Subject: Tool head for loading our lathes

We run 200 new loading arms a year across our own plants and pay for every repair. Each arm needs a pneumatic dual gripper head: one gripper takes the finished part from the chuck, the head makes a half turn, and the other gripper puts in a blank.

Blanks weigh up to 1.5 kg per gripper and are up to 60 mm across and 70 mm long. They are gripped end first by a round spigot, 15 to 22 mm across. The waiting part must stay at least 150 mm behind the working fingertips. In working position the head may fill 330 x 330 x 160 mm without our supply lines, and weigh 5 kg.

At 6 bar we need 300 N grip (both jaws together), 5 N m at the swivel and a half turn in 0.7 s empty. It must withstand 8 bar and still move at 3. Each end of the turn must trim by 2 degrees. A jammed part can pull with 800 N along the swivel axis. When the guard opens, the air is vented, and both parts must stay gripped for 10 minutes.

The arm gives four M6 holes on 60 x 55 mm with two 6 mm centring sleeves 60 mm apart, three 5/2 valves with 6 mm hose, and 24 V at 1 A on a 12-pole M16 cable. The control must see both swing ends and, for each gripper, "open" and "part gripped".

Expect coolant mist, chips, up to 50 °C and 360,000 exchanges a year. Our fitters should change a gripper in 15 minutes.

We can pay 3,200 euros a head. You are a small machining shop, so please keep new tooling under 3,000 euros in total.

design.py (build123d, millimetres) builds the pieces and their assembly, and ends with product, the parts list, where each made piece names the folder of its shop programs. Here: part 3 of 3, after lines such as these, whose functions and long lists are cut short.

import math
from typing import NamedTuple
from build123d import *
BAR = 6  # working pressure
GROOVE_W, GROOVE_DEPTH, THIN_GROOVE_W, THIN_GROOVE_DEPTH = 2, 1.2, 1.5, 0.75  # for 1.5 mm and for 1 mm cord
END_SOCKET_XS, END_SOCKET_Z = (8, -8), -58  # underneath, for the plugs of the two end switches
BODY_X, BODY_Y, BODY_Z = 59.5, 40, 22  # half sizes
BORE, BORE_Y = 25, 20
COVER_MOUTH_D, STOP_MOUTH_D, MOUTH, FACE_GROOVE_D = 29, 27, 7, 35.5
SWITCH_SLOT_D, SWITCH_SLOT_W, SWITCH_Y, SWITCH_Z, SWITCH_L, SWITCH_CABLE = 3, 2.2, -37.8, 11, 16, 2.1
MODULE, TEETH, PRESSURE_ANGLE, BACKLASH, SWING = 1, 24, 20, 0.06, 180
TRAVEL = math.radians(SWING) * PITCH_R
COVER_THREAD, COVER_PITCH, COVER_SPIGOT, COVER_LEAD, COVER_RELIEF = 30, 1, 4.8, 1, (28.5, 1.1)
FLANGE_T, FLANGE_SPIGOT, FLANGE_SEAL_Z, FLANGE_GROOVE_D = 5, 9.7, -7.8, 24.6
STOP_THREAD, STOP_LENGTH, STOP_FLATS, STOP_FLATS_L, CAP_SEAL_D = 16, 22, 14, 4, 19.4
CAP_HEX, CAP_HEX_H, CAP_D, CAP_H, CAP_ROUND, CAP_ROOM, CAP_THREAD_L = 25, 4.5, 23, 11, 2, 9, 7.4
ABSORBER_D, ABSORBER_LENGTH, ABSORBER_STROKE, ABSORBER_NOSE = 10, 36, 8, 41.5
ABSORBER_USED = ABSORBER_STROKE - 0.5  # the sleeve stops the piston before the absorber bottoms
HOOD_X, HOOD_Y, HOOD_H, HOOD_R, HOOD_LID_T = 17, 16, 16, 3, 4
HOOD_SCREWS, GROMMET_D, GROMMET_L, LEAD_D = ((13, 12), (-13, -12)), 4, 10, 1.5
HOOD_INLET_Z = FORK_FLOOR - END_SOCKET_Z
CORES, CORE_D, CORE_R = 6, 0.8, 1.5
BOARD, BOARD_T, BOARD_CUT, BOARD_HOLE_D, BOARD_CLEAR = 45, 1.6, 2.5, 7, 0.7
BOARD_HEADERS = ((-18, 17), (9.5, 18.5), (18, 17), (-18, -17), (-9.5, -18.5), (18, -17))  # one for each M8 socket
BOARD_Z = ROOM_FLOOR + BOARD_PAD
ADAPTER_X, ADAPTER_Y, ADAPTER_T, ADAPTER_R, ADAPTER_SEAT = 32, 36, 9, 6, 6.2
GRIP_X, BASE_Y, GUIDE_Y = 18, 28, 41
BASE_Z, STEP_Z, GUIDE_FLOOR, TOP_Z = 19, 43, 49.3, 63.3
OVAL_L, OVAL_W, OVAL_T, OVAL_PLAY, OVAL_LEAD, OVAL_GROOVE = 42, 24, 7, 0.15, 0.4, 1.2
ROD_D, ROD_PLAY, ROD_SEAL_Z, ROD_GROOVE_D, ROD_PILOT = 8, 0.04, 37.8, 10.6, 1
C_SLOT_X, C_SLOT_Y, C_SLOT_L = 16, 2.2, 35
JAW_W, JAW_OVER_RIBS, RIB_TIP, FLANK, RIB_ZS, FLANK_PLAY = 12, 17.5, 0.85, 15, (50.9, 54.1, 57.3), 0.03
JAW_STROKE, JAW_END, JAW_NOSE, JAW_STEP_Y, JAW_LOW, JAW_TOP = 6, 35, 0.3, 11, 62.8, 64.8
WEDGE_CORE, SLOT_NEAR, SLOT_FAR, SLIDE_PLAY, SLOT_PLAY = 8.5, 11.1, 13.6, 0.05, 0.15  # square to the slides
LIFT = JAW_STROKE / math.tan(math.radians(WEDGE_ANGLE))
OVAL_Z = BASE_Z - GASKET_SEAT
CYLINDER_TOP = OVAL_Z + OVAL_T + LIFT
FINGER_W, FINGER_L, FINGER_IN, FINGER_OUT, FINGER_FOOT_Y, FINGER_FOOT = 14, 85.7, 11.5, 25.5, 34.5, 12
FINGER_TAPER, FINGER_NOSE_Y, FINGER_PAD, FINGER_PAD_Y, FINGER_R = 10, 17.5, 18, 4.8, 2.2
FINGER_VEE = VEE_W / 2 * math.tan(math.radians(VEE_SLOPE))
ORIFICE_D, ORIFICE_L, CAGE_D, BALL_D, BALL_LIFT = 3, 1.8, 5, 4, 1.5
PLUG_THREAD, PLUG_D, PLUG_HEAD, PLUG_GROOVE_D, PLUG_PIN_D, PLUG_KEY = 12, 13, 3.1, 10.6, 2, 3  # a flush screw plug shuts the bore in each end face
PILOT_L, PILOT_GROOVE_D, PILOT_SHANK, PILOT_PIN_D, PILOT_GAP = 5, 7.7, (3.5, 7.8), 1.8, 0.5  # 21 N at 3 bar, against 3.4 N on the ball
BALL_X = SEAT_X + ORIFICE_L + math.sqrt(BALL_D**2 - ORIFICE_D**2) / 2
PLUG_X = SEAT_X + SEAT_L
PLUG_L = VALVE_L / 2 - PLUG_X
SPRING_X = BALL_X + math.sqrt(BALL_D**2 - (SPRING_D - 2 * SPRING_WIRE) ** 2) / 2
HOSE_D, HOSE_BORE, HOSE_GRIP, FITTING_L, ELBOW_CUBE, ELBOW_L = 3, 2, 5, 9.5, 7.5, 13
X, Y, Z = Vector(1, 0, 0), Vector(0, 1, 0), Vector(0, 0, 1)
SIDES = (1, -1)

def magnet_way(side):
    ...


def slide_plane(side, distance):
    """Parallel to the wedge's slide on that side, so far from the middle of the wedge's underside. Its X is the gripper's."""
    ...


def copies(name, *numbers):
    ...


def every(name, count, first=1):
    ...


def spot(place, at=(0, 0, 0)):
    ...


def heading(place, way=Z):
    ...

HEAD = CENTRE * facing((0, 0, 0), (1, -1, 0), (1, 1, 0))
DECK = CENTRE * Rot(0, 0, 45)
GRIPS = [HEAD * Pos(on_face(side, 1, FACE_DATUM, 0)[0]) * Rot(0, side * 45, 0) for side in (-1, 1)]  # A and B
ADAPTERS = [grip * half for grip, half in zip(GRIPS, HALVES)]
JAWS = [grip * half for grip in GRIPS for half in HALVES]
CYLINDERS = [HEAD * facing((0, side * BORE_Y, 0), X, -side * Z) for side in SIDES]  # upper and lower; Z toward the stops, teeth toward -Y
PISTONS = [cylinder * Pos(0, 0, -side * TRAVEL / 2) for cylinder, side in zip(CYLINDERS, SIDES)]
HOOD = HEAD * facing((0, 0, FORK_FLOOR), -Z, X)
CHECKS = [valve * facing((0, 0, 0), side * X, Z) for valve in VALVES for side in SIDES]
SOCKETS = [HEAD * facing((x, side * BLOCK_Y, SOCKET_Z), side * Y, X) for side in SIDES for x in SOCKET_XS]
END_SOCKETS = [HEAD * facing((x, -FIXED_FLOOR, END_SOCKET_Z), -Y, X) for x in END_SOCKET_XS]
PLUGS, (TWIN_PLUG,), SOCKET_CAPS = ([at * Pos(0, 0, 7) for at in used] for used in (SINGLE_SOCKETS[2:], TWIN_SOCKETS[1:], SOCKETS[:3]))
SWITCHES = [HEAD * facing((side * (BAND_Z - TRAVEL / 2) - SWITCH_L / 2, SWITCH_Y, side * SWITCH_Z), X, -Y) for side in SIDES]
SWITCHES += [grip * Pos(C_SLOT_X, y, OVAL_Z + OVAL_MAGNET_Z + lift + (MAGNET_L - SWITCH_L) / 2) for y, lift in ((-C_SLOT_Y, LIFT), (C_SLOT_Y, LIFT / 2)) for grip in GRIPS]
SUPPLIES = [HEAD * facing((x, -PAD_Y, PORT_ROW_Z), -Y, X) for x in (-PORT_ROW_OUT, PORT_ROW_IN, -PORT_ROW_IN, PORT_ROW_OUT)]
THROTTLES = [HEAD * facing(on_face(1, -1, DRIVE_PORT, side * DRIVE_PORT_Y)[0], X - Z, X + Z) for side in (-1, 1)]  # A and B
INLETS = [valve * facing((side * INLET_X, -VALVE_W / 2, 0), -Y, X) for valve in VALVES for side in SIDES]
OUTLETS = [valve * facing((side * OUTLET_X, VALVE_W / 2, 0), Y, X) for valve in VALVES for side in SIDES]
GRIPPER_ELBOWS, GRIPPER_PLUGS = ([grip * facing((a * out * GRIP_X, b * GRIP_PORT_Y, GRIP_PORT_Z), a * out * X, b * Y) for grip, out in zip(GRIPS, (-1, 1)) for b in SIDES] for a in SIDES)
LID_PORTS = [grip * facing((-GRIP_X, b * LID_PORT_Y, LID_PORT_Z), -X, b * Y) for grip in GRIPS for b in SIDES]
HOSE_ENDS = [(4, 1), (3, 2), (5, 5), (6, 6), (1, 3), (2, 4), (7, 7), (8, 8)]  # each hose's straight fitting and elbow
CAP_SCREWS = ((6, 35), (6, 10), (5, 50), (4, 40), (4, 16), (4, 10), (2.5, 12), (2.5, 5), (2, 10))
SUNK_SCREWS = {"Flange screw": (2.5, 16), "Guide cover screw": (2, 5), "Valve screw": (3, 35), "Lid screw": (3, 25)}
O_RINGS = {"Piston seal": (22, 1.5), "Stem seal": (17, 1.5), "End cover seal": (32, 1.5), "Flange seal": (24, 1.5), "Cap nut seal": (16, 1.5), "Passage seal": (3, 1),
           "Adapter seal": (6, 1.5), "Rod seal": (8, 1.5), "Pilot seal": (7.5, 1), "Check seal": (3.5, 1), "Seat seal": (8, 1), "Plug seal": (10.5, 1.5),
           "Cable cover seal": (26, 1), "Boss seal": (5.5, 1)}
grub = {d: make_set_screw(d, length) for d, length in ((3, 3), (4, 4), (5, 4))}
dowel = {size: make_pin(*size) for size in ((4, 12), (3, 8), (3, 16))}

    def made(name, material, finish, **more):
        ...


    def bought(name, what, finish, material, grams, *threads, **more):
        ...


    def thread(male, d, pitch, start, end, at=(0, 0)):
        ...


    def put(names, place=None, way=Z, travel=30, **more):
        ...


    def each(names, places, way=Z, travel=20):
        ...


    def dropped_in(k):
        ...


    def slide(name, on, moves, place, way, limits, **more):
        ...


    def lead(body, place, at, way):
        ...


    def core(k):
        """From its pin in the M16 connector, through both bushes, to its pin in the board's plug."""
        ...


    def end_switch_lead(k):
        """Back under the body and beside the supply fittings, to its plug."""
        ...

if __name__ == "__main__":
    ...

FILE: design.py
    def gripper_switch_lead(k):
        """Out of the slot, down the gripper's side past its ports, and under the adapter to its plug."""
        at, outer, side = GRIPS[k % 2], k // 2, GRIP_X + 1.3
        y, plug_at = (-C_SLOT_Y, C_SLOT_Y)[outer], (PLUGS[k % 2], TWIN_PLUG * Pos((-1.1, 1.1)[k % 2], 0))[outer]
        top = C_SLOT_L + BASE_Z + 3 + 2.5 * outer
        return [lead("head", SWITCHES[k + 2], (0, 0, SWITCH_L), Z), lead("head", at, (side, y, top - 8.5), Z + X * 0.2), lead("head", at, (side + 0.5, y - 9, top), -Y),
                lead("head", at, (side, -GUIDE_Y + 3 - 2 * outer, top - 9), -Y - Z), lead("head", at, (side - 2, -53 - 4 * outer, ADAPTER_T + 3), -Z - Y * (0.5 + 0.2 * outer)),
                lead("head", plug_at, (0, 0, 17), -Z)]

    def gripper_steps(k):
        at, n, two, four = GRIPS[k], k + 1, lambda name, skip=0: every(name, 2, skip + 2 * k + 1), lambda name: every(name, 4, 4 * k + 1)
        return [
            put(f"Gripper housing-{n}"), put(f"Rod seal-{n}", at, Z, 35), *each(two("Base jaw"), JAWS[2 * k:], Y, 50),
            put(f"Wedge hook-{n}", at, Z, 45, aside={name: heading(jaw_at, Y) * 18 for name, jaw_at in zip(two("Base jaw"), JAWS[2 * k:])}),
            {"group": f"piston {n}", "steps": [put(f"Oval piston-{n}"), put(two("Gripper magnet"), at, Z, 6), put(f"Oval seal-{n}", at, Z, 10)]},
            put(f"@piston {n}", at, -Z, 15), put(f"Piston screw-{n}", at, -Z, 20), put(two("Dowel 3x16"), at, -Z, 10),
            put(f"Cover gasket-{n}", at, -Z, 20), put(f"Cylinder cover-{n}", at, -Z, 20), put(four("Cover screw"), at, -Z, 20),
            put(f"Guide cover-{n}", at, Z, 10), put(four("Guide cover screw"), at, Z, 10),
            put(f"Sensor bracket-{n}", at, Y, 20), put(every("Bracket screw", 3, 3 * k + 1), at, Y, 20),
            *each(two("Gallery plug M5"), GRIPPER_PLUGS[2 * k:]), *each(two("Elbow fitting", 4), GRIPPER_ELBOWS[2 * k:]),
            *each(every("Blanked elbow" if k else "Gallery plug M5", 2, 5), LID_PORTS[2 * k:]), dropped_in(n + 2), dropped_in(n + 4),
        ]

    def mounting_steps(k):
        at, n, two, four = GRIPS[k], k + 1, lambda name, skip=0: every(name, 2, skip + 2 * k + 1), lambda name, skip=0: every(name, 4, skip + 4 * k + 1)
        plugs = two("Gallery plug M3", 4)
        return [
            {"group": f"adapter {n}", "steps": [put(f"Adapter plate-{n}"), put(plugs[0], ADAPTERS[k], Y, 8), put(plugs[1], ADAPTERS[k], -Y, 8), put(two("Adapter seal"), at, -Z, 5),
                                                put(two("Elbow fitting"), at, -X, 10), put(two("Blanked elbow"), at, X, 10)]},
            put(two("Centring sleeve"), at, Z, 10), put(f"@adapter {n}", at, Z, 40), put(four("Screw M6x10"), at, Z, 20),
            {"group": f"gripper {n}", "steps": gripper_steps(k)}, put(f"@gripper {n}", at, Z, 40), put(four("Screw M4x40"), at, Z, 70),
            put(four("Centring sleeve", 4), at, Z, 10), put(two("Finger"), at, Z, 20), put(four("Screw M4x16", 2), at, Z, 100),
        ]

    def valve_steps(k):
        steps = [put(f"Valve body-{k + 1}"), {"group": f"pilot {k + 1}", "steps": [put(f"Pilot piston-{k + 1}"), put(f"Pilot seal-{k + 1}", CHECKS[2 * k], Z, 16)]}, put(f"@pilot {k + 1}", CHECKS[2 * k], Z, 45)]
        for n in (2 * k + 1, 2 * k + 2):
            at = CHECKS[n - 1]
            steps += [{"group": f"seat {n}", "steps": [put(f"Valve seat-{n}"), put(f"Check seal-{n}", at, Z, 8), put(f"Seat seal-{n}", at, -Z, 4)]},
                      {"group": f"plug {n}", "steps": [put(f"Valve plug-{n}"), put(f"Plug seal-{n}", at, -Z, 8)]}]
            steps += [put(name, at, Z, 20) for name in (f"@seat {n}", f"Check ball-{n}", f"Valve spring-{n}", f"@plug {n}")]
            steps += [put(f"Straight fitting-{n}", INLETS[n - 1], Z, 10), put(f"Straight fitting-{n + 4}", OUTLETS[n - 1], Z, 10)]
        return [{"group": f"valve {k + 1}", "steps": steps}, put(f"@valve {k + 1}", DECK, Z, 30)]

    def rack_steps(k):
        at, two = CYLINDERS[k], lambda name: every(name, 2, 2 * k + 1)
        steps = [put(f"Rack piston-{k + 1}")]
        for side, first, guide, ring in zip(SIDES, (1, 3), two("Guide band"), two("Piston seal")):
            steps += [put(guide, at, Y, 25), put(every("Rack magnet", 2, 4 * k + first), at, magnet_way(side), 8), put(ring, at, side * Z, 8)]
        return [{"group": f"rack {k + 1}", "steps": steps}, put(f"@rack {k + 1}", at, Z, 125)]

    ALU, CASE, BRASS = "aluminium 6061-T6", "case-hardening steel 16MnCr5", "brass C360"
    TAN, BLACK, HARD, PLATED = "#cdb98c anodised", "#2b2b2d anodised", "blackened steel", "zinc steel"
    HOSE_NAMES = [f"Hose {unit} {line}" for unit in "AB" for line in ("upper", "lower", "shut", "open")]
    STUD = thread(True, 5, 0.8, 0, -4)
    SCREW_NAMES = {(4, 10): "Piston screw", (2.5, 12): "Cover screw", (2.5, 5): "Board screw", (2, 10): "Bracket screw"}
    RACK_NEWTONS = BAR / 10 * math.pi * BORE**2 / 4
    OVAL_NEWTONS = BAR / 10 * (math.pi * (OVAL_W**2 - ROD_D**2) / 4 + OVAL_W * (OVAL_L - OVAL_W))
    FINGER_TIP = JAW_TOP + FINGER_L - FINGER_PAD / 2
    PILOT_STROKE = PILOT_GAP + BALL_LIFT
    CONNECTOR_BACK = HOOD_H + HOOD_LID_T - 6
    SOCKET_THREADS = thread(True, 8, 0.5, 0, -4.5), thread(False, 8, 1, 2, 7)
    TURNING = [
        "Pinion-1", "Front bearing inner ring-1", "Rear bearing inner ring-1", "Circlip-1", "Cable liner-1", *every("Stem seal", 5), *every("Gallery plug M4", 4), "Distributor housing-1", *every("Dowel 3x8", 4),
        *every("Passage seal", 8, 3), *every("Gallery plug M3", 8), "Distributor board-1", *every("Board screw", 2), "Core bush-2", "Room seal-1", *every("Boss seal", 2), "Turning bracket-1",
        *every("M8 socket", 4), *every("M8 twin socket", 2), *every("M8 plug", 2), "M8 twin plug-1", *every("Socket cap", 3),
        *every("Screw M5x50", 2), *every("Centring sleeve", 4), *every("Adapter seal", 4), *every("Screw M6x10", 8), *every("Dowel 3x16", 4), *every("Cover screw", 8),
        *every("Screw M4x40", 8), *every("Guide cover screw", 8), *every("Bracket screw", 6), *every("Elbow fitting", 8), *every("Blanked elbow", 6), *every("Gallery plug M5", 6),
        *every("Magnetic switch", 4, 3), *every("Straight fitting", 8), "Valve holder-1", *[f"{name}-1" for name in HOSE_NAMES],
        *[copy for name in ("Adapter plate", "Gripper housing", "Cylinder cover", "Cover gasket", "Rod seal", "Guide cover", "Sensor bracket", "Holder screw", "Valve body", "Valve screw") for copy in every(name, 2)],
        *[copy for name in ("Valve seat", "Seat seal", "Check seal", "Valve spring", "Valve plug", "Plug seal") for copy in every(name, 4)],
    ]
    PLUGGED = {3: ["Distributor housing-1"] * 4 + ["Adapter plate-1"] * 2 + ["Adapter plate-2"] * 2, 4: ["Pinion-1"] * 4 + ["Swivel body-1"] * 2,
               5: ["Gripper housing-1"] * 2 + ["Gripper housing-2"] * 2 + ["Cylinder cover-1"] * 2}
    JAW_NAMES = ["jaw A", "second jaw A", "jaw B", "second jaw B"]

    product = {
        "name": "Pneumatic swivel head with two parallel grippers",
        "yearly": 200,
        "part_of": "machine loading robot or gantry",
        "stands": False,
        "mounted": ["Fixed bracket-1"],
        "pieces": {
            **made("Fixed bracket", ALU, TAN), **made("Swivel body", "aluminium 6063-T6", TAN), **made("Turning bracket", ALU, TAN), **made("Distributor housing", ALU, TAN),
            **made("Rack piston", CASE, "steel"), **made("Pinion", CASE, "steel"),
            **made("End cover", ALU, BLACK, threads=[thread(True, COVER_THREAD, COVER_PITCH, -COVER_SPIGOT, -COVER_RELIEF[1])]), **made("Stop plate", ALU, BLACK),
            **made("Stop flange", ALU, BLACK, threads=[thread(False, STOP_THREAD, 1, -FLANGE_SPIGOT, FLANGE_T - GROOVE_DEPTH)]),
            **made("Stop sleeve", "alloy steel 42CrMo4", HARD, threads=[thread(True, STOP_THREAD, 1, 0, STOP_LENGTH), thread(False, ABSORBER_D, 1, 0, STOP_LENGTH)]),
            **made("Cap nut", ALU, BLACK, threads=[thread(False, STOP_THREAD, 1, 0, CAP_THREAD_L)]), **made("Cable cover", ALU, TAN), **made("Connector lid", ALU, TAN),
            **made("Distributor board", "FR4", "green plastic"),
            **made("Adapter plate", ALU, "aluminium"), **made("Gripper housing", ALU, TAN), **made("Cylinder cover", ALU, TAN), **made("Cover gasket", "rubber NBR", "black rubber"),
            **made("Oval piston", ALU, "aluminium"), **made("Wedge hook", CASE, HARD), **made("Base jaw", CASE, HARD), **made("Guide cover", "stainless steel 304", "stainless steel"),
            **made("Sensor bracket", "acetal (POM)", "black plastic"), **made("Finger", ALU, "#3c3c3e anodised"), **made("Valve holder", "stainless steel 304", "stainless steel"),
            **made("Valve body", ALU, TAN), **made("Valve seat", BRASS, "brass"), **made("Pilot piston", BRASS, "brass"), **made("Valve spring", "stainless steel 304", "stainless steel"),
            **made("Valve plug", ALU, TAN, threads=[thread(True, PLUG_THREAD, 1, 0, PLUG_L - PLUG_HEAD)]),
            **{SCREW_NAMES.get((d, length), f"Screw M{d}x{length}"): {"bought": f"ISO4762 M{d}x{length}", "finish": PLATED} for d, length in CAP_SCREWS},
            **{name: {"bought": f"ORING {bore}x{cord}", "material": "rubber NBR"} for name, (bore, cord) in O_RINGS.items()},
            **{f"Dowel {d}x{length}": {"bought": f"ISO2338 {d}x{length}"} for d, length in dowel},
            **{name: {"bought": f"ISO10642 M{d}x{length}", "finish": PLATED} for name, (d, length) in SUNK_SCREWS.items()}, "Holder screw": {"bought": "ISO7380 M3x8", "finish": PLATED},
            **{f"Gallery plug M{d}": {"bought": f"ISO4026 M{d}x{min(d, 4)}", "finish": "brass" if d == 5 else PLATED} for d in grub},
            "Rack magnet": {"bought": "MAGNET 4x3"}, "Gripper magnet": {"bought": "MAGNET 4x3"}, "Check ball": {"bought": "BALL 4"},
            **bought("Rear bearing inner ring", "ball bearing 6804-2RS C3, 20 x 32 x 7", "ground steel", "bearing steel", 7),
            **bought("Rear bearing outer ring", "ball bearing 6804-2RS C3, 20 x 32 x 7", "ground steel", "bearing steel", 11),
            **bought("Front bearing inner ring", "ball bearing 6807-2RS C3, 35 x 47 x 7", "ground steel", "bearing steel", 11),
            **bought("Front bearing outer ring", "ball bearing 6807-2RS C3, 35 x 47 x 7", "ground steel", "bearing steel", 18),
            **bought("Circlip", "shaft circlip DIN 471 20 x 1.2, groove 19 x 1.3", "blackened spring steel", "spring steel", 1.3, flexible=True),
            **bought("Guide band", "PTFE piston guide band 15 x 1.5, cut to length", "brown plastic", "PTFE", 2.1, flexible=True),
            **bought("Oval seal", "oval piston seal 42 x 24, 1.5 mm cord, NBR", "black rubber", "rubber NBR", 0.2),
            **bought("Room seal", "O-ring of 1 mm cord, 60 mm bore, NBR, laid in a square groove", "black rubber", "rubber NBR", 0.2),
            **bought("Shock absorber", "hydraulic shock absorber M10x1, 8 mm stroke, 8 J", HARD, "steel", 15, thread(True, ABSORBER_D, 1, 0, ABSORBER_LENGTH)),
            **bought("Absorber rod", "hydraulic shock absorber M10x1, 8 mm stroke, 8 J", "chrome", "steel", 2),
            **bought("Centring sleeve", "centring sleeve 6 h6 x 4.8, hardened", "steel", "steel", 0.5),
            **bought("Port plug", "screw plug M5 with sealing ring, hexagon socket 3", "nickel", "steel", 1.7, thread(True, 5, 0.8, 0, -3.5)),
            **bought("Straight fitting", "push-in fitting M5, 3 mm tube, straight, with sealing ring, hexagon socket 2, 10 bar", "nickel", "brass", 3.5, STUD),
            **bought("Supply fitting", "push-in fitting M5, 6 mm tube, straight, with sealing ring, hexagon socket 2, 10 bar", "nickel", "brass", 6, STUD),
            **bought("Elbow fitting", "push-in banjo elbow M5, 3 mm tube, swivelling, with sealing ring, 10 bar", "nickel", "brass", 5, STUD),
            **bought("Blanked elbow", "push-in banjo elbow M5, 3 mm tube, swivelling, with sealing ring and blanking plug, 10 bar", "nickel", "brass", 5, STUD),
            **bought("Throttle valve", "one-way flow control banjo elbow M5, 6 mm tube, swivelling, with sealing ring, 10 bar", "nickel", "brass", 13, STUD),
            **{name: {"bought": "soft polyurethane air hose 3 x 0.5, bends to 7 mm, cut to length, 10 bar", "finish": "black plastic", "material": "TPU", "tube": HOSE_D, "flexible": True} for name in HOSE_NAMES},
            **bought("Cable grommet", "sealing grommet 4.4 x 10 for a 4 mm hole and a 1.5 mm lead, NBR", "black rubber", "rubber NBR", 0.1),
            **bought("Core bush", "clamping grommet 7.4 x 4 for a 7 mm hole, with six holes for 0.8 mm cores, NBR", "black rubber", "rubber NBR", 0.2),
            **bought("Cable liner", "PTFE sleeve 5.4 x 4.5, cut to length, as a cable bush", "white plastic", "PTFE", 1.4),
            **bought("Magnetic switch", "drop-in magnetic switch for 3 mm C-slot with clamp and three-core cable, teachable, PNP, 24 V 50 mA", "black plastic", "PA6", 0.5),
            **bought("M8 socket", "panel socket M8 A, 3 pins, rear thread M8x0.5, with leads, 30 V 3 A, IP67", "nickel", "brass", 3.5, *SOCKET_THREADS),
            **bought("M8 twin socket", "panel socket M8 A, 4 pins, rear thread M8x0.5, with leads, 30 V 3 A, IP67", "nickel", "brass", 3.5, *SOCKET_THREADS),
            **bought("M8 plug", "moulded cable plug M8 A, 3 pins, 30 V 3 A, IP67", "black plastic", "PA6", 4, thread(True, 8, 1, 0, -4.5)),
            **bought("M8 twin plug", "cable plug M8 A, 4 pins, with an outlet for two leads, 30 V 3 A, IP67", "black plastic", "PA6", 4, thread(True, 8, 1, 0, -4.5)),
            **bought("Socket cap", "blanking screw M8x1 with seal, for an unused M8 socket, IP67", "black plastic", "PA6", 0.2, thread(True, 8, 1, 0, -4.5)),
            **bought("M16 connector", "panel plug M16, 12 crimp pins, rear thread M16x1, 60 V 3 A, IP67", "nickel", "brass", 12, thread(True, 16, 1, 0, -4)),
        },
        "bodies": {
            "frame": ["Fixed bracket-1"],
            "head": TURNING,
            **{f"rack {k}": [f"Rack piston-{k}", *every("Piston seal", 2, 2 * k - 1), *every("Guide band", 2, 2 * k - 1), *every("Rack magnet", 4, 4 * k - 3)] for k in (1, 2)},
            **{f"absorber rod {k}": [f"Absorber rod-{k}"] for k in (1, 2)},
            **{f"wedge {unit}": [f"{name}-{k}" for name in ("Wedge hook", "Oval piston", "Oval seal", "Piston screw")] + every("Gripper magnet", 2, 2 * k - 1) for k, unit in enumerate("AB", 1)},
            **{name: [f"Base jaw-{k}", f"Finger-{k}", *every("Centring sleeve", 2, 2 * k + 3), *every("Screw M4x16", 2, 2 * k + 1)] for k, name in enumerate(JAW_NAMES, 1)},
            **{f"pilot {k}": [f"Pilot piston-{k}", f"Pilot seal-{k}"] for k in (1, 2)},
            **{f"ball {k}": [f"Check ball-{k}"] for k in range(1, 5)},
        },

        "joins": [
            ["Front bearing outer ring-1", "Swivel body-1", "press"], ["Rear bearing outer ring-1", "Swivel body-1", "press"],
            ["Front bearing inner ring-1", "Pinion-1", "press"], ["Rear bearing inner ring-1", "Pinion-1", "press"],
            *[[f"Rack magnet-{k + 1}", f"Rack piston-{k // 4 + 1}", "glue"] for k in range(8)],
            *[[f"Gripper magnet-{k + 1}", f"Oval piston-{k // 2 + 1}", "glue"] for k in range(4)],
            *[[grommet_copy, "Cable cover-1", "press"] for grommet_copy in [*every("Cable grommet", 2), "Core bush-1"]], ["Core bush-2", "Distributor housing-1", "press"],
            *[[f"Gallery plug M{d}-{k}", holder, "glue"] for d, holders in PLUGGED.items() for k, holder in enumerate(holders, 1)],  # thread sealant
            # Medium threadlocker, which also seals the piston screws' heads. The other screws and the end covers get it too
            *[[f"{name}-{k}", f"{holder}-{k}", "glue"] for name, holder in (("Piston screw", "Wedge hook"), ("Shock absorber", "Stop sleeve")) for k in (1, 2)],
            *[[f"Magnetic switch-{k}", holder, "clamp"] for k, holder in enumerate(["Swivel body-1"] * 2 + every("Gripper housing", 2) * 2, 1)],
            # The hoses are pushed in; each fitting's claw ring holds them and its O-ring seals
            *[[f"{name}-1", end, "press"] for name, (a, b) in zip(HOSE_NAMES, HOSE_ENDS) for end in (f"Straight fitting-{a}", f"Elbow fitting-{b}")],
        ],
        "joints": [
            # The stop sleeves move either end of the swing by 3 degrees; the ranges are those of their middle setting
            {"name": "swivel", "type": "hinge", "on": "frame", "moves": "head", "at": spot(HEAD), "axis": heading(HEAD, -Z), "range": [0, SWING]},
            slide("rack 1", "frame", "rack 1", PISTONS[0], Z, [0, TRAVEL]), slide("rack 2", "frame", "rack 2", PISTONS[1], Z, [-TRAVEL, 0]),
            slide("absorber 1", "frame", "absorber rod 1", CYLINDERS[0] * Pos(0, 0, ABSORBER_NOSE), Z, [0, ABSORBER_STROKE]),
            slide("absorber 2", "frame", "absorber rod 2", CYLINDERS[1] * Pos(0, 0, ABSORBER_NOSE), Z, [-ABSORBER_USED, ABSORBER_STROKE - ABSORBER_USED]),
            *[slide(f"wedge {unit}", "head", f"wedge {unit}", at * Pos(0, 0, ROD_SEAL_Z), Z, [0, LIFT]) for unit, at in zip("AB", GRIPS)],
            *[slide(name, "head", name, at * Pos(0, JAW_END / 2, RIB_ZS[1]), Y, [0, JAW_STROKE]) for name, at in zip(JAW_NAMES, JAWS)],
            *[slide(f"pilot {k}", "head", f"pilot {k}", at, Z, [-PILOT_STROKE, PILOT_STROKE], holds_by="load") for k, at in enumerate(CHECKS[::2], 1)],
            *[slide(f"check {k}", "head", f"ball {k}", at * Pos(0, 0, BALL_X), Z, [0, BALL_LIFT]) for k, at in enumerate(CHECKS, 1)],
        ],
        "couples": [
            {"follows": "swivel", "drive": "rack 1", "ratio": SWING / TRAVEL, "between": ["Pinion-1", "Rack piston-1"]},
            {"follows": "rack 2", "drive": "swivel", "ratio": -TRAVEL / SWING, "between": ["Rack piston-2", "Pinion-1"]},
        ],
        "loops": [
            {"between": [name, f"wedge {name[-1]}"], "type": "slot", "at": spot(at, slide_plane(1, (SLOT_NEAR + SLOT_FAR) / 2).from_local_coords((0, -3, 0))),
             "axis": heading(at, X), "along": heading(at, slide_plane(1, 0).y_dir)} for name, at in zip(JAW_NAMES, JAWS)
        ],
        "followers": [
            *[{"joint": f"absorber {k}", "between": [f"Absorber rod-{k}", f"Rack piston-{k}"], "toward": -1} for k in (1, 2)],
            *[{"joint": f"check {k + 1}", "between": [f"Check ball-{k + 1}", f"Pilot piston-{k // 2 + 1}"], "toward": -1} for k in range(4)],
        ],
        "stops": [
            {"joint": "rack 1", "at": 0, "between": ["Rack piston-2", "Stop sleeve-2"]}, {"joint": "rack 1", "at": TRAVEL, "between": ["Rack piston-1", "Stop sleeve-1"]},
            *[{"joint": f"wedge {unit}", "at": at, "between": [f"Oval piston-{k}", f"{end}-{k}"]} for k, unit in enumerate("AB", 1) for at, end in ((0, "Cylinder cover"), (LIFT, "Gripper housing"))],
        ],
        "springs": [{"copy": f"Valve spring-{k}", "from": ["head", spot(at, (0, 0, PLUG_X))], "to": [f"ball {k}", spot(at, (0, 0, SPRING_X))]} for k, at in enumerate(CHECKS, 1)],
        "drives": [  # at 6 bar, after friction; peak at 8 bar
            {"joint": "rack 1", "by": ["Swivel body-1", "Rack piston-1"], "rated": round(0.72 * 2 * RACK_NEWTONS), "peak": round(0.96 * 2 * RACK_NEWTONS), "speed": round(TRAVEL / 0.7)},
            *[{"joint": f"wedge {unit}", "by": [f"Gripper housing-{k}", f"Oval piston-{k}"], "rated": round(0.9 * OVAL_NEWTONS), "peak": round(1.2 * OVAL_NEWTONS), "speed": round(LIFT / 0.05)} for k, unit in enumerate("AB", 1)],
        ],
        "tools": [{"on": f"Gripper housing-{k}", "at": spot(at, (0, 0, FINGER_TIP)), "payload_kg": 1.5} for k, at in enumerate(GRIPS, 1)],
        # Air, 6 bar (3 to 8), from three 5/2 valves on the machine: throttles A and B work the swivel, four fittings under the fixed bracket the grippers.
        # There is no motor, brake or encoder. The head works behind the machine's guard, whose stop circuit vents the valves; the check balls then keep both grips.
        # One rail: 24 V, 1 A at most, from the machine through the M16 connector.
        #   Swivel end switches 1 and 2: M8 plugs in the two sockets under the fixed bracket, whose leads go to pins 7 to 12.
        #   Pins 1 to 6: six cores through the pinion to the board's J1, for 24 V, 0 V and four signals; the fuse F1 feeds the six M8 sockets on J2 to J7.
        #   Switches 3 and 4 (open) go to the two outer sockets underneath, 5 and 6 (gripped) to the middle one.
        #   The upper row has the same four signals, for a tool with its valves underneath; here the valve holder covers it, and it is capped.
        "cables": [
            *[{"d": CORE_D, "finish": "black plastic", "through": core(k)} for k in range(CORES)],
            *[{"d": 1.2, "finish": "red plastic", "through": [lead("head", at, (0, 0, -7), -Z), lead("head", HEAD, (*header, BOARD_Z + BOARD_T), -Z)]} for at, header in zip(SOCKETS, BOARD_HEADERS)],
            *[{"d": LEAD_D, "finish": "red plastic", "through": [lead("frame", at, (0, 0, -7), -Z), lead("frame", HOOD, (x, HOOD_Y - GROMMET_L, HOOD_INLET_Z), -Y), lead("frame", HOOD, (x / 2, -1, CONNECTOR_BACK), Z)]}
              for at, x in zip(END_SOCKETS, END_SOCKET_XS)],
            *[{"d": SWITCH_CABLE, "finish": "black rubber", "through": way} for way in [*map(end_switch_lead, range(2)), *map(gripper_switch_lead, range(4))]],
        ],
        "order": [
            put("Swivel body-1"), put(every("Gallery plug M4", 2, 5), HEAD, X, 10), put(copies("Port plug", 1, 4), HEAD, X, 10), put(copies("Port plug", 2, 3), HEAD, -X, 10), put(copies("Port plug", 5, 6), HEAD, -Y, 10),
            *rack_steps(0), *rack_steps(1),
            # The racks stand on their gauge and the timing marks in line. The teeth mesh before the front bearing enters, which is pressed by its outer ring; the rear one by both rings.
            {"group": "pinion", "steps": [put("Pinion-1"), put(every("Gallery plug M4", 4), HEAD, -Z, 8), put(["Front bearing inner ring-1", "Front bearing outer ring-1"], HEAD, -Z, 75), put(every("Dowel 3x8", 2), HEAD, Z, 10)]},
            put("@pinion", HEAD, Z, 80), put(["Rear bearing inner ring-1", "Rear bearing outer ring-1"], HEAD, -Z, 38),
            put("Circlip-1", HEAD, -Z, 32), *each(every("Stem seal", 5), [HEAD] * 5, -Z, 28),
            put(every("End cover seal", 2), HEAD, -X, 6), put(every("End cover", 2), HEAD, -X, 12),
            put("Stop plate-1", HEAD, X, 12), put(every("Screw M4x16", 2), HEAD, X, 22),
            *[step for k in (1, 2) for step in ({"group": f"flange {k}", "steps": [put(f"Stop flange-{k}"), put(f"Flange seal-{k}", HEAD, -X, 6)]}, put(f"@flange {k}", HEAD, X, 20))],
            put(every("Flange screw", 12), HEAD, X, 20), put(every("Stop sleeve", 2), HEAD, X, 25), *[put([f"Shock absorber-{k}", f"Absorber rod-{k}"], HEAD, X, 50) for k in (1, 2)],
            put(every("Cap nut seal", 2), HEAD, X, 15), put(every("Cap nut", 2), HEAD, X, 15),
            {"group": "bracket", "steps": [put("Fixed bracket-1"), put(every("Port plug", 4, 7), HEAD, Y, 20), put(every("Supply fitting", 4), HEAD, -Y, 20), *each(every("Throttle valve", 2), THROTTLES),
                                           put(every("Passage seal", 2), HEAD, Z, 5)]},
            put(every("Dowel 4x12", 2), HEAD, -Z, 15), put("@bracket", HEAD, -Z, 40), put(every("Screw M6x35", 2), HEAD, -Z, 60),
            {"group": "distributor", "steps": [put("Distributor housing-1"), put(copies("Gallery plug M3", 1, 4), HEAD, X, 8), put(copies("Gallery plug M3", 2, 3), HEAD, -X, 8), put(every("Passage seal", 4, 3), HEAD, -Z, 8),
                                               put("Core bush-2", HEAD, Z, 20), put("Distributor board-1", HEAD, Z, 20), put(every("Board screw", 2), HEAD, Z, 20),
                                               put([*every("M8 socket", 2), "M8 twin socket-1"], HEAD, Y, 12), put([*every("M8 socket", 2, 3), "M8 twin socket-2"], HEAD, -Y, 12), put(every("Socket cap", 3), HEAD, Y, 8),
                                               put([*every("Passage seal", 4, 7), "Room seal-1", *every("Boss seal", 2)], HEAD, Z, 5), put(every("Dowel 3x8", 2, 3), HEAD, Z, 10)]},
            put("Cable liner-1", HEAD, Z, 80), put("@distributor", HEAD, Z, 20), put("Turning bracket-1", HEAD, Z, 35), put(every("Screw M5x50", 2), HEAD, Z, 75),
            {"group": "cable cover", "steps": [put("Cable cover-1"), put("Core bush-1", HOOD, Z, 18), put(every("Cable grommet", 2), HOOD, Y, 12), put("Cable cover seal-1", HOOD, -Z, 5), put("Cable cover seal-2", HOOD, Z, 5)]},
            put("@cable cover", HOOD, Z, 45), put(every("M8 socket", 2, 5), HEAD, -Y, 20),
            {"group": "lid", "steps": [put("Connector lid-1"), put("M16 connector-1", HOOD, Z, 12)]}, put("@lid", HOOD, Z, 30), put(every("Lid screw", 2), HOOD, Z, 45), dropped_in(1), dropped_in(2),
            *mounting_steps(0), *mounting_steps(1), put([*every("M8 plug", 4), "M8 twin plug-1"], HEAD, -Y, 15),
            put("Valve holder-1", DECK, Z, 20), put(every("Holder screw", 2), DECK, Z, 15), *valve_steps(0), *valve_steps(1), put(every("Valve screw", 2), DECK, Z, 45),
            *[put(f"{name}-1", in_place="threaded") for name in HOSE_NAMES],  # bent by hand and pushed into both fittings
        ],
        "show": [
            {"move": {"wedge A": LIFT}, "seconds": 0.6}, {"move": {"wedge A": 0}, "seconds": 0.6}, {"move": {"rack 1": TRAVEL}, "seconds": 1.8},
            {"move": {"wedge B": LIFT}, "seconds": 0.6}, {"move": {"wedge B": 0}, "seconds": 0.6}, {"move": {"rack 1": 0}, "seconds": 1.8},
        ],
        "spec": {
            "grams": 4200,
            "volts": 24,
            "flows": [
                *[{"of": "air", "bar": BAR, "in": spot(at, (0, 0, -2)), "out": spot(HEAD, (end * (BODY_X - MOUTH + 1), end * side * (BORE_Y + BORE / 2 + 0.5), 0)), "bore": 1.4}
                  for at, side in zip(THROTTLES, (-1, 1)) for end in SIDES],
                # Air that comes in lifts its own ball. Open and shut are those of the way back, which only the pilot opens
                *[{"of": "air", "bar": BAR, "in": spot(SUPPLIES[supply], (0, 0, -2)), "out": spot(GRIPS[k], (0, 10, CYLINDER_TOP - 2 if side > 0 else OVAL_Z - 2)), "bore": 1.4,
                   "open": {f"pilot {k + 1}": side * PILOT_STROKE}, "shut": {f"pilot {k + 1}": 0}} for supply, k, side in ((0, 0, 1), (3, 0, -1), (2, 1, 1), (1, 1, -1))],
            ],
            "loads": [{"joint": "swivel", "newton_metres": 5}, {"on": "Turning bracket-1", "newtons": 800, "way": heading(HEAD)}, {"in": "Swivel body-1", "bar": 8}, {"in": "Gripper housing-1", "bar": 8},
                      {"on": "Finger-1", "newtons": 280, "way": heading(JAWS[0], Y), "at": spot(JAWS[0], (0, FINGER_PAD_Y + FINGER_VEE, FINGER_TIP))},  # gripping at 8 bar
                      {"on": "Stop sleeve-1", "newtons": 1150, "way": heading(HEAD, X)}],  # the absorber takes 7 J at 8 bar with both grippers loaded
            "work": [{"drive": f"wedge {unit}", "by": "fluid", "out": f"jaw {unit}", "travel": JAW_STROKE, "newtons": 300, "rated": round(OVAL_NEWTONS)} for unit in "AB"],  # the force of both jaws together
        },
    }
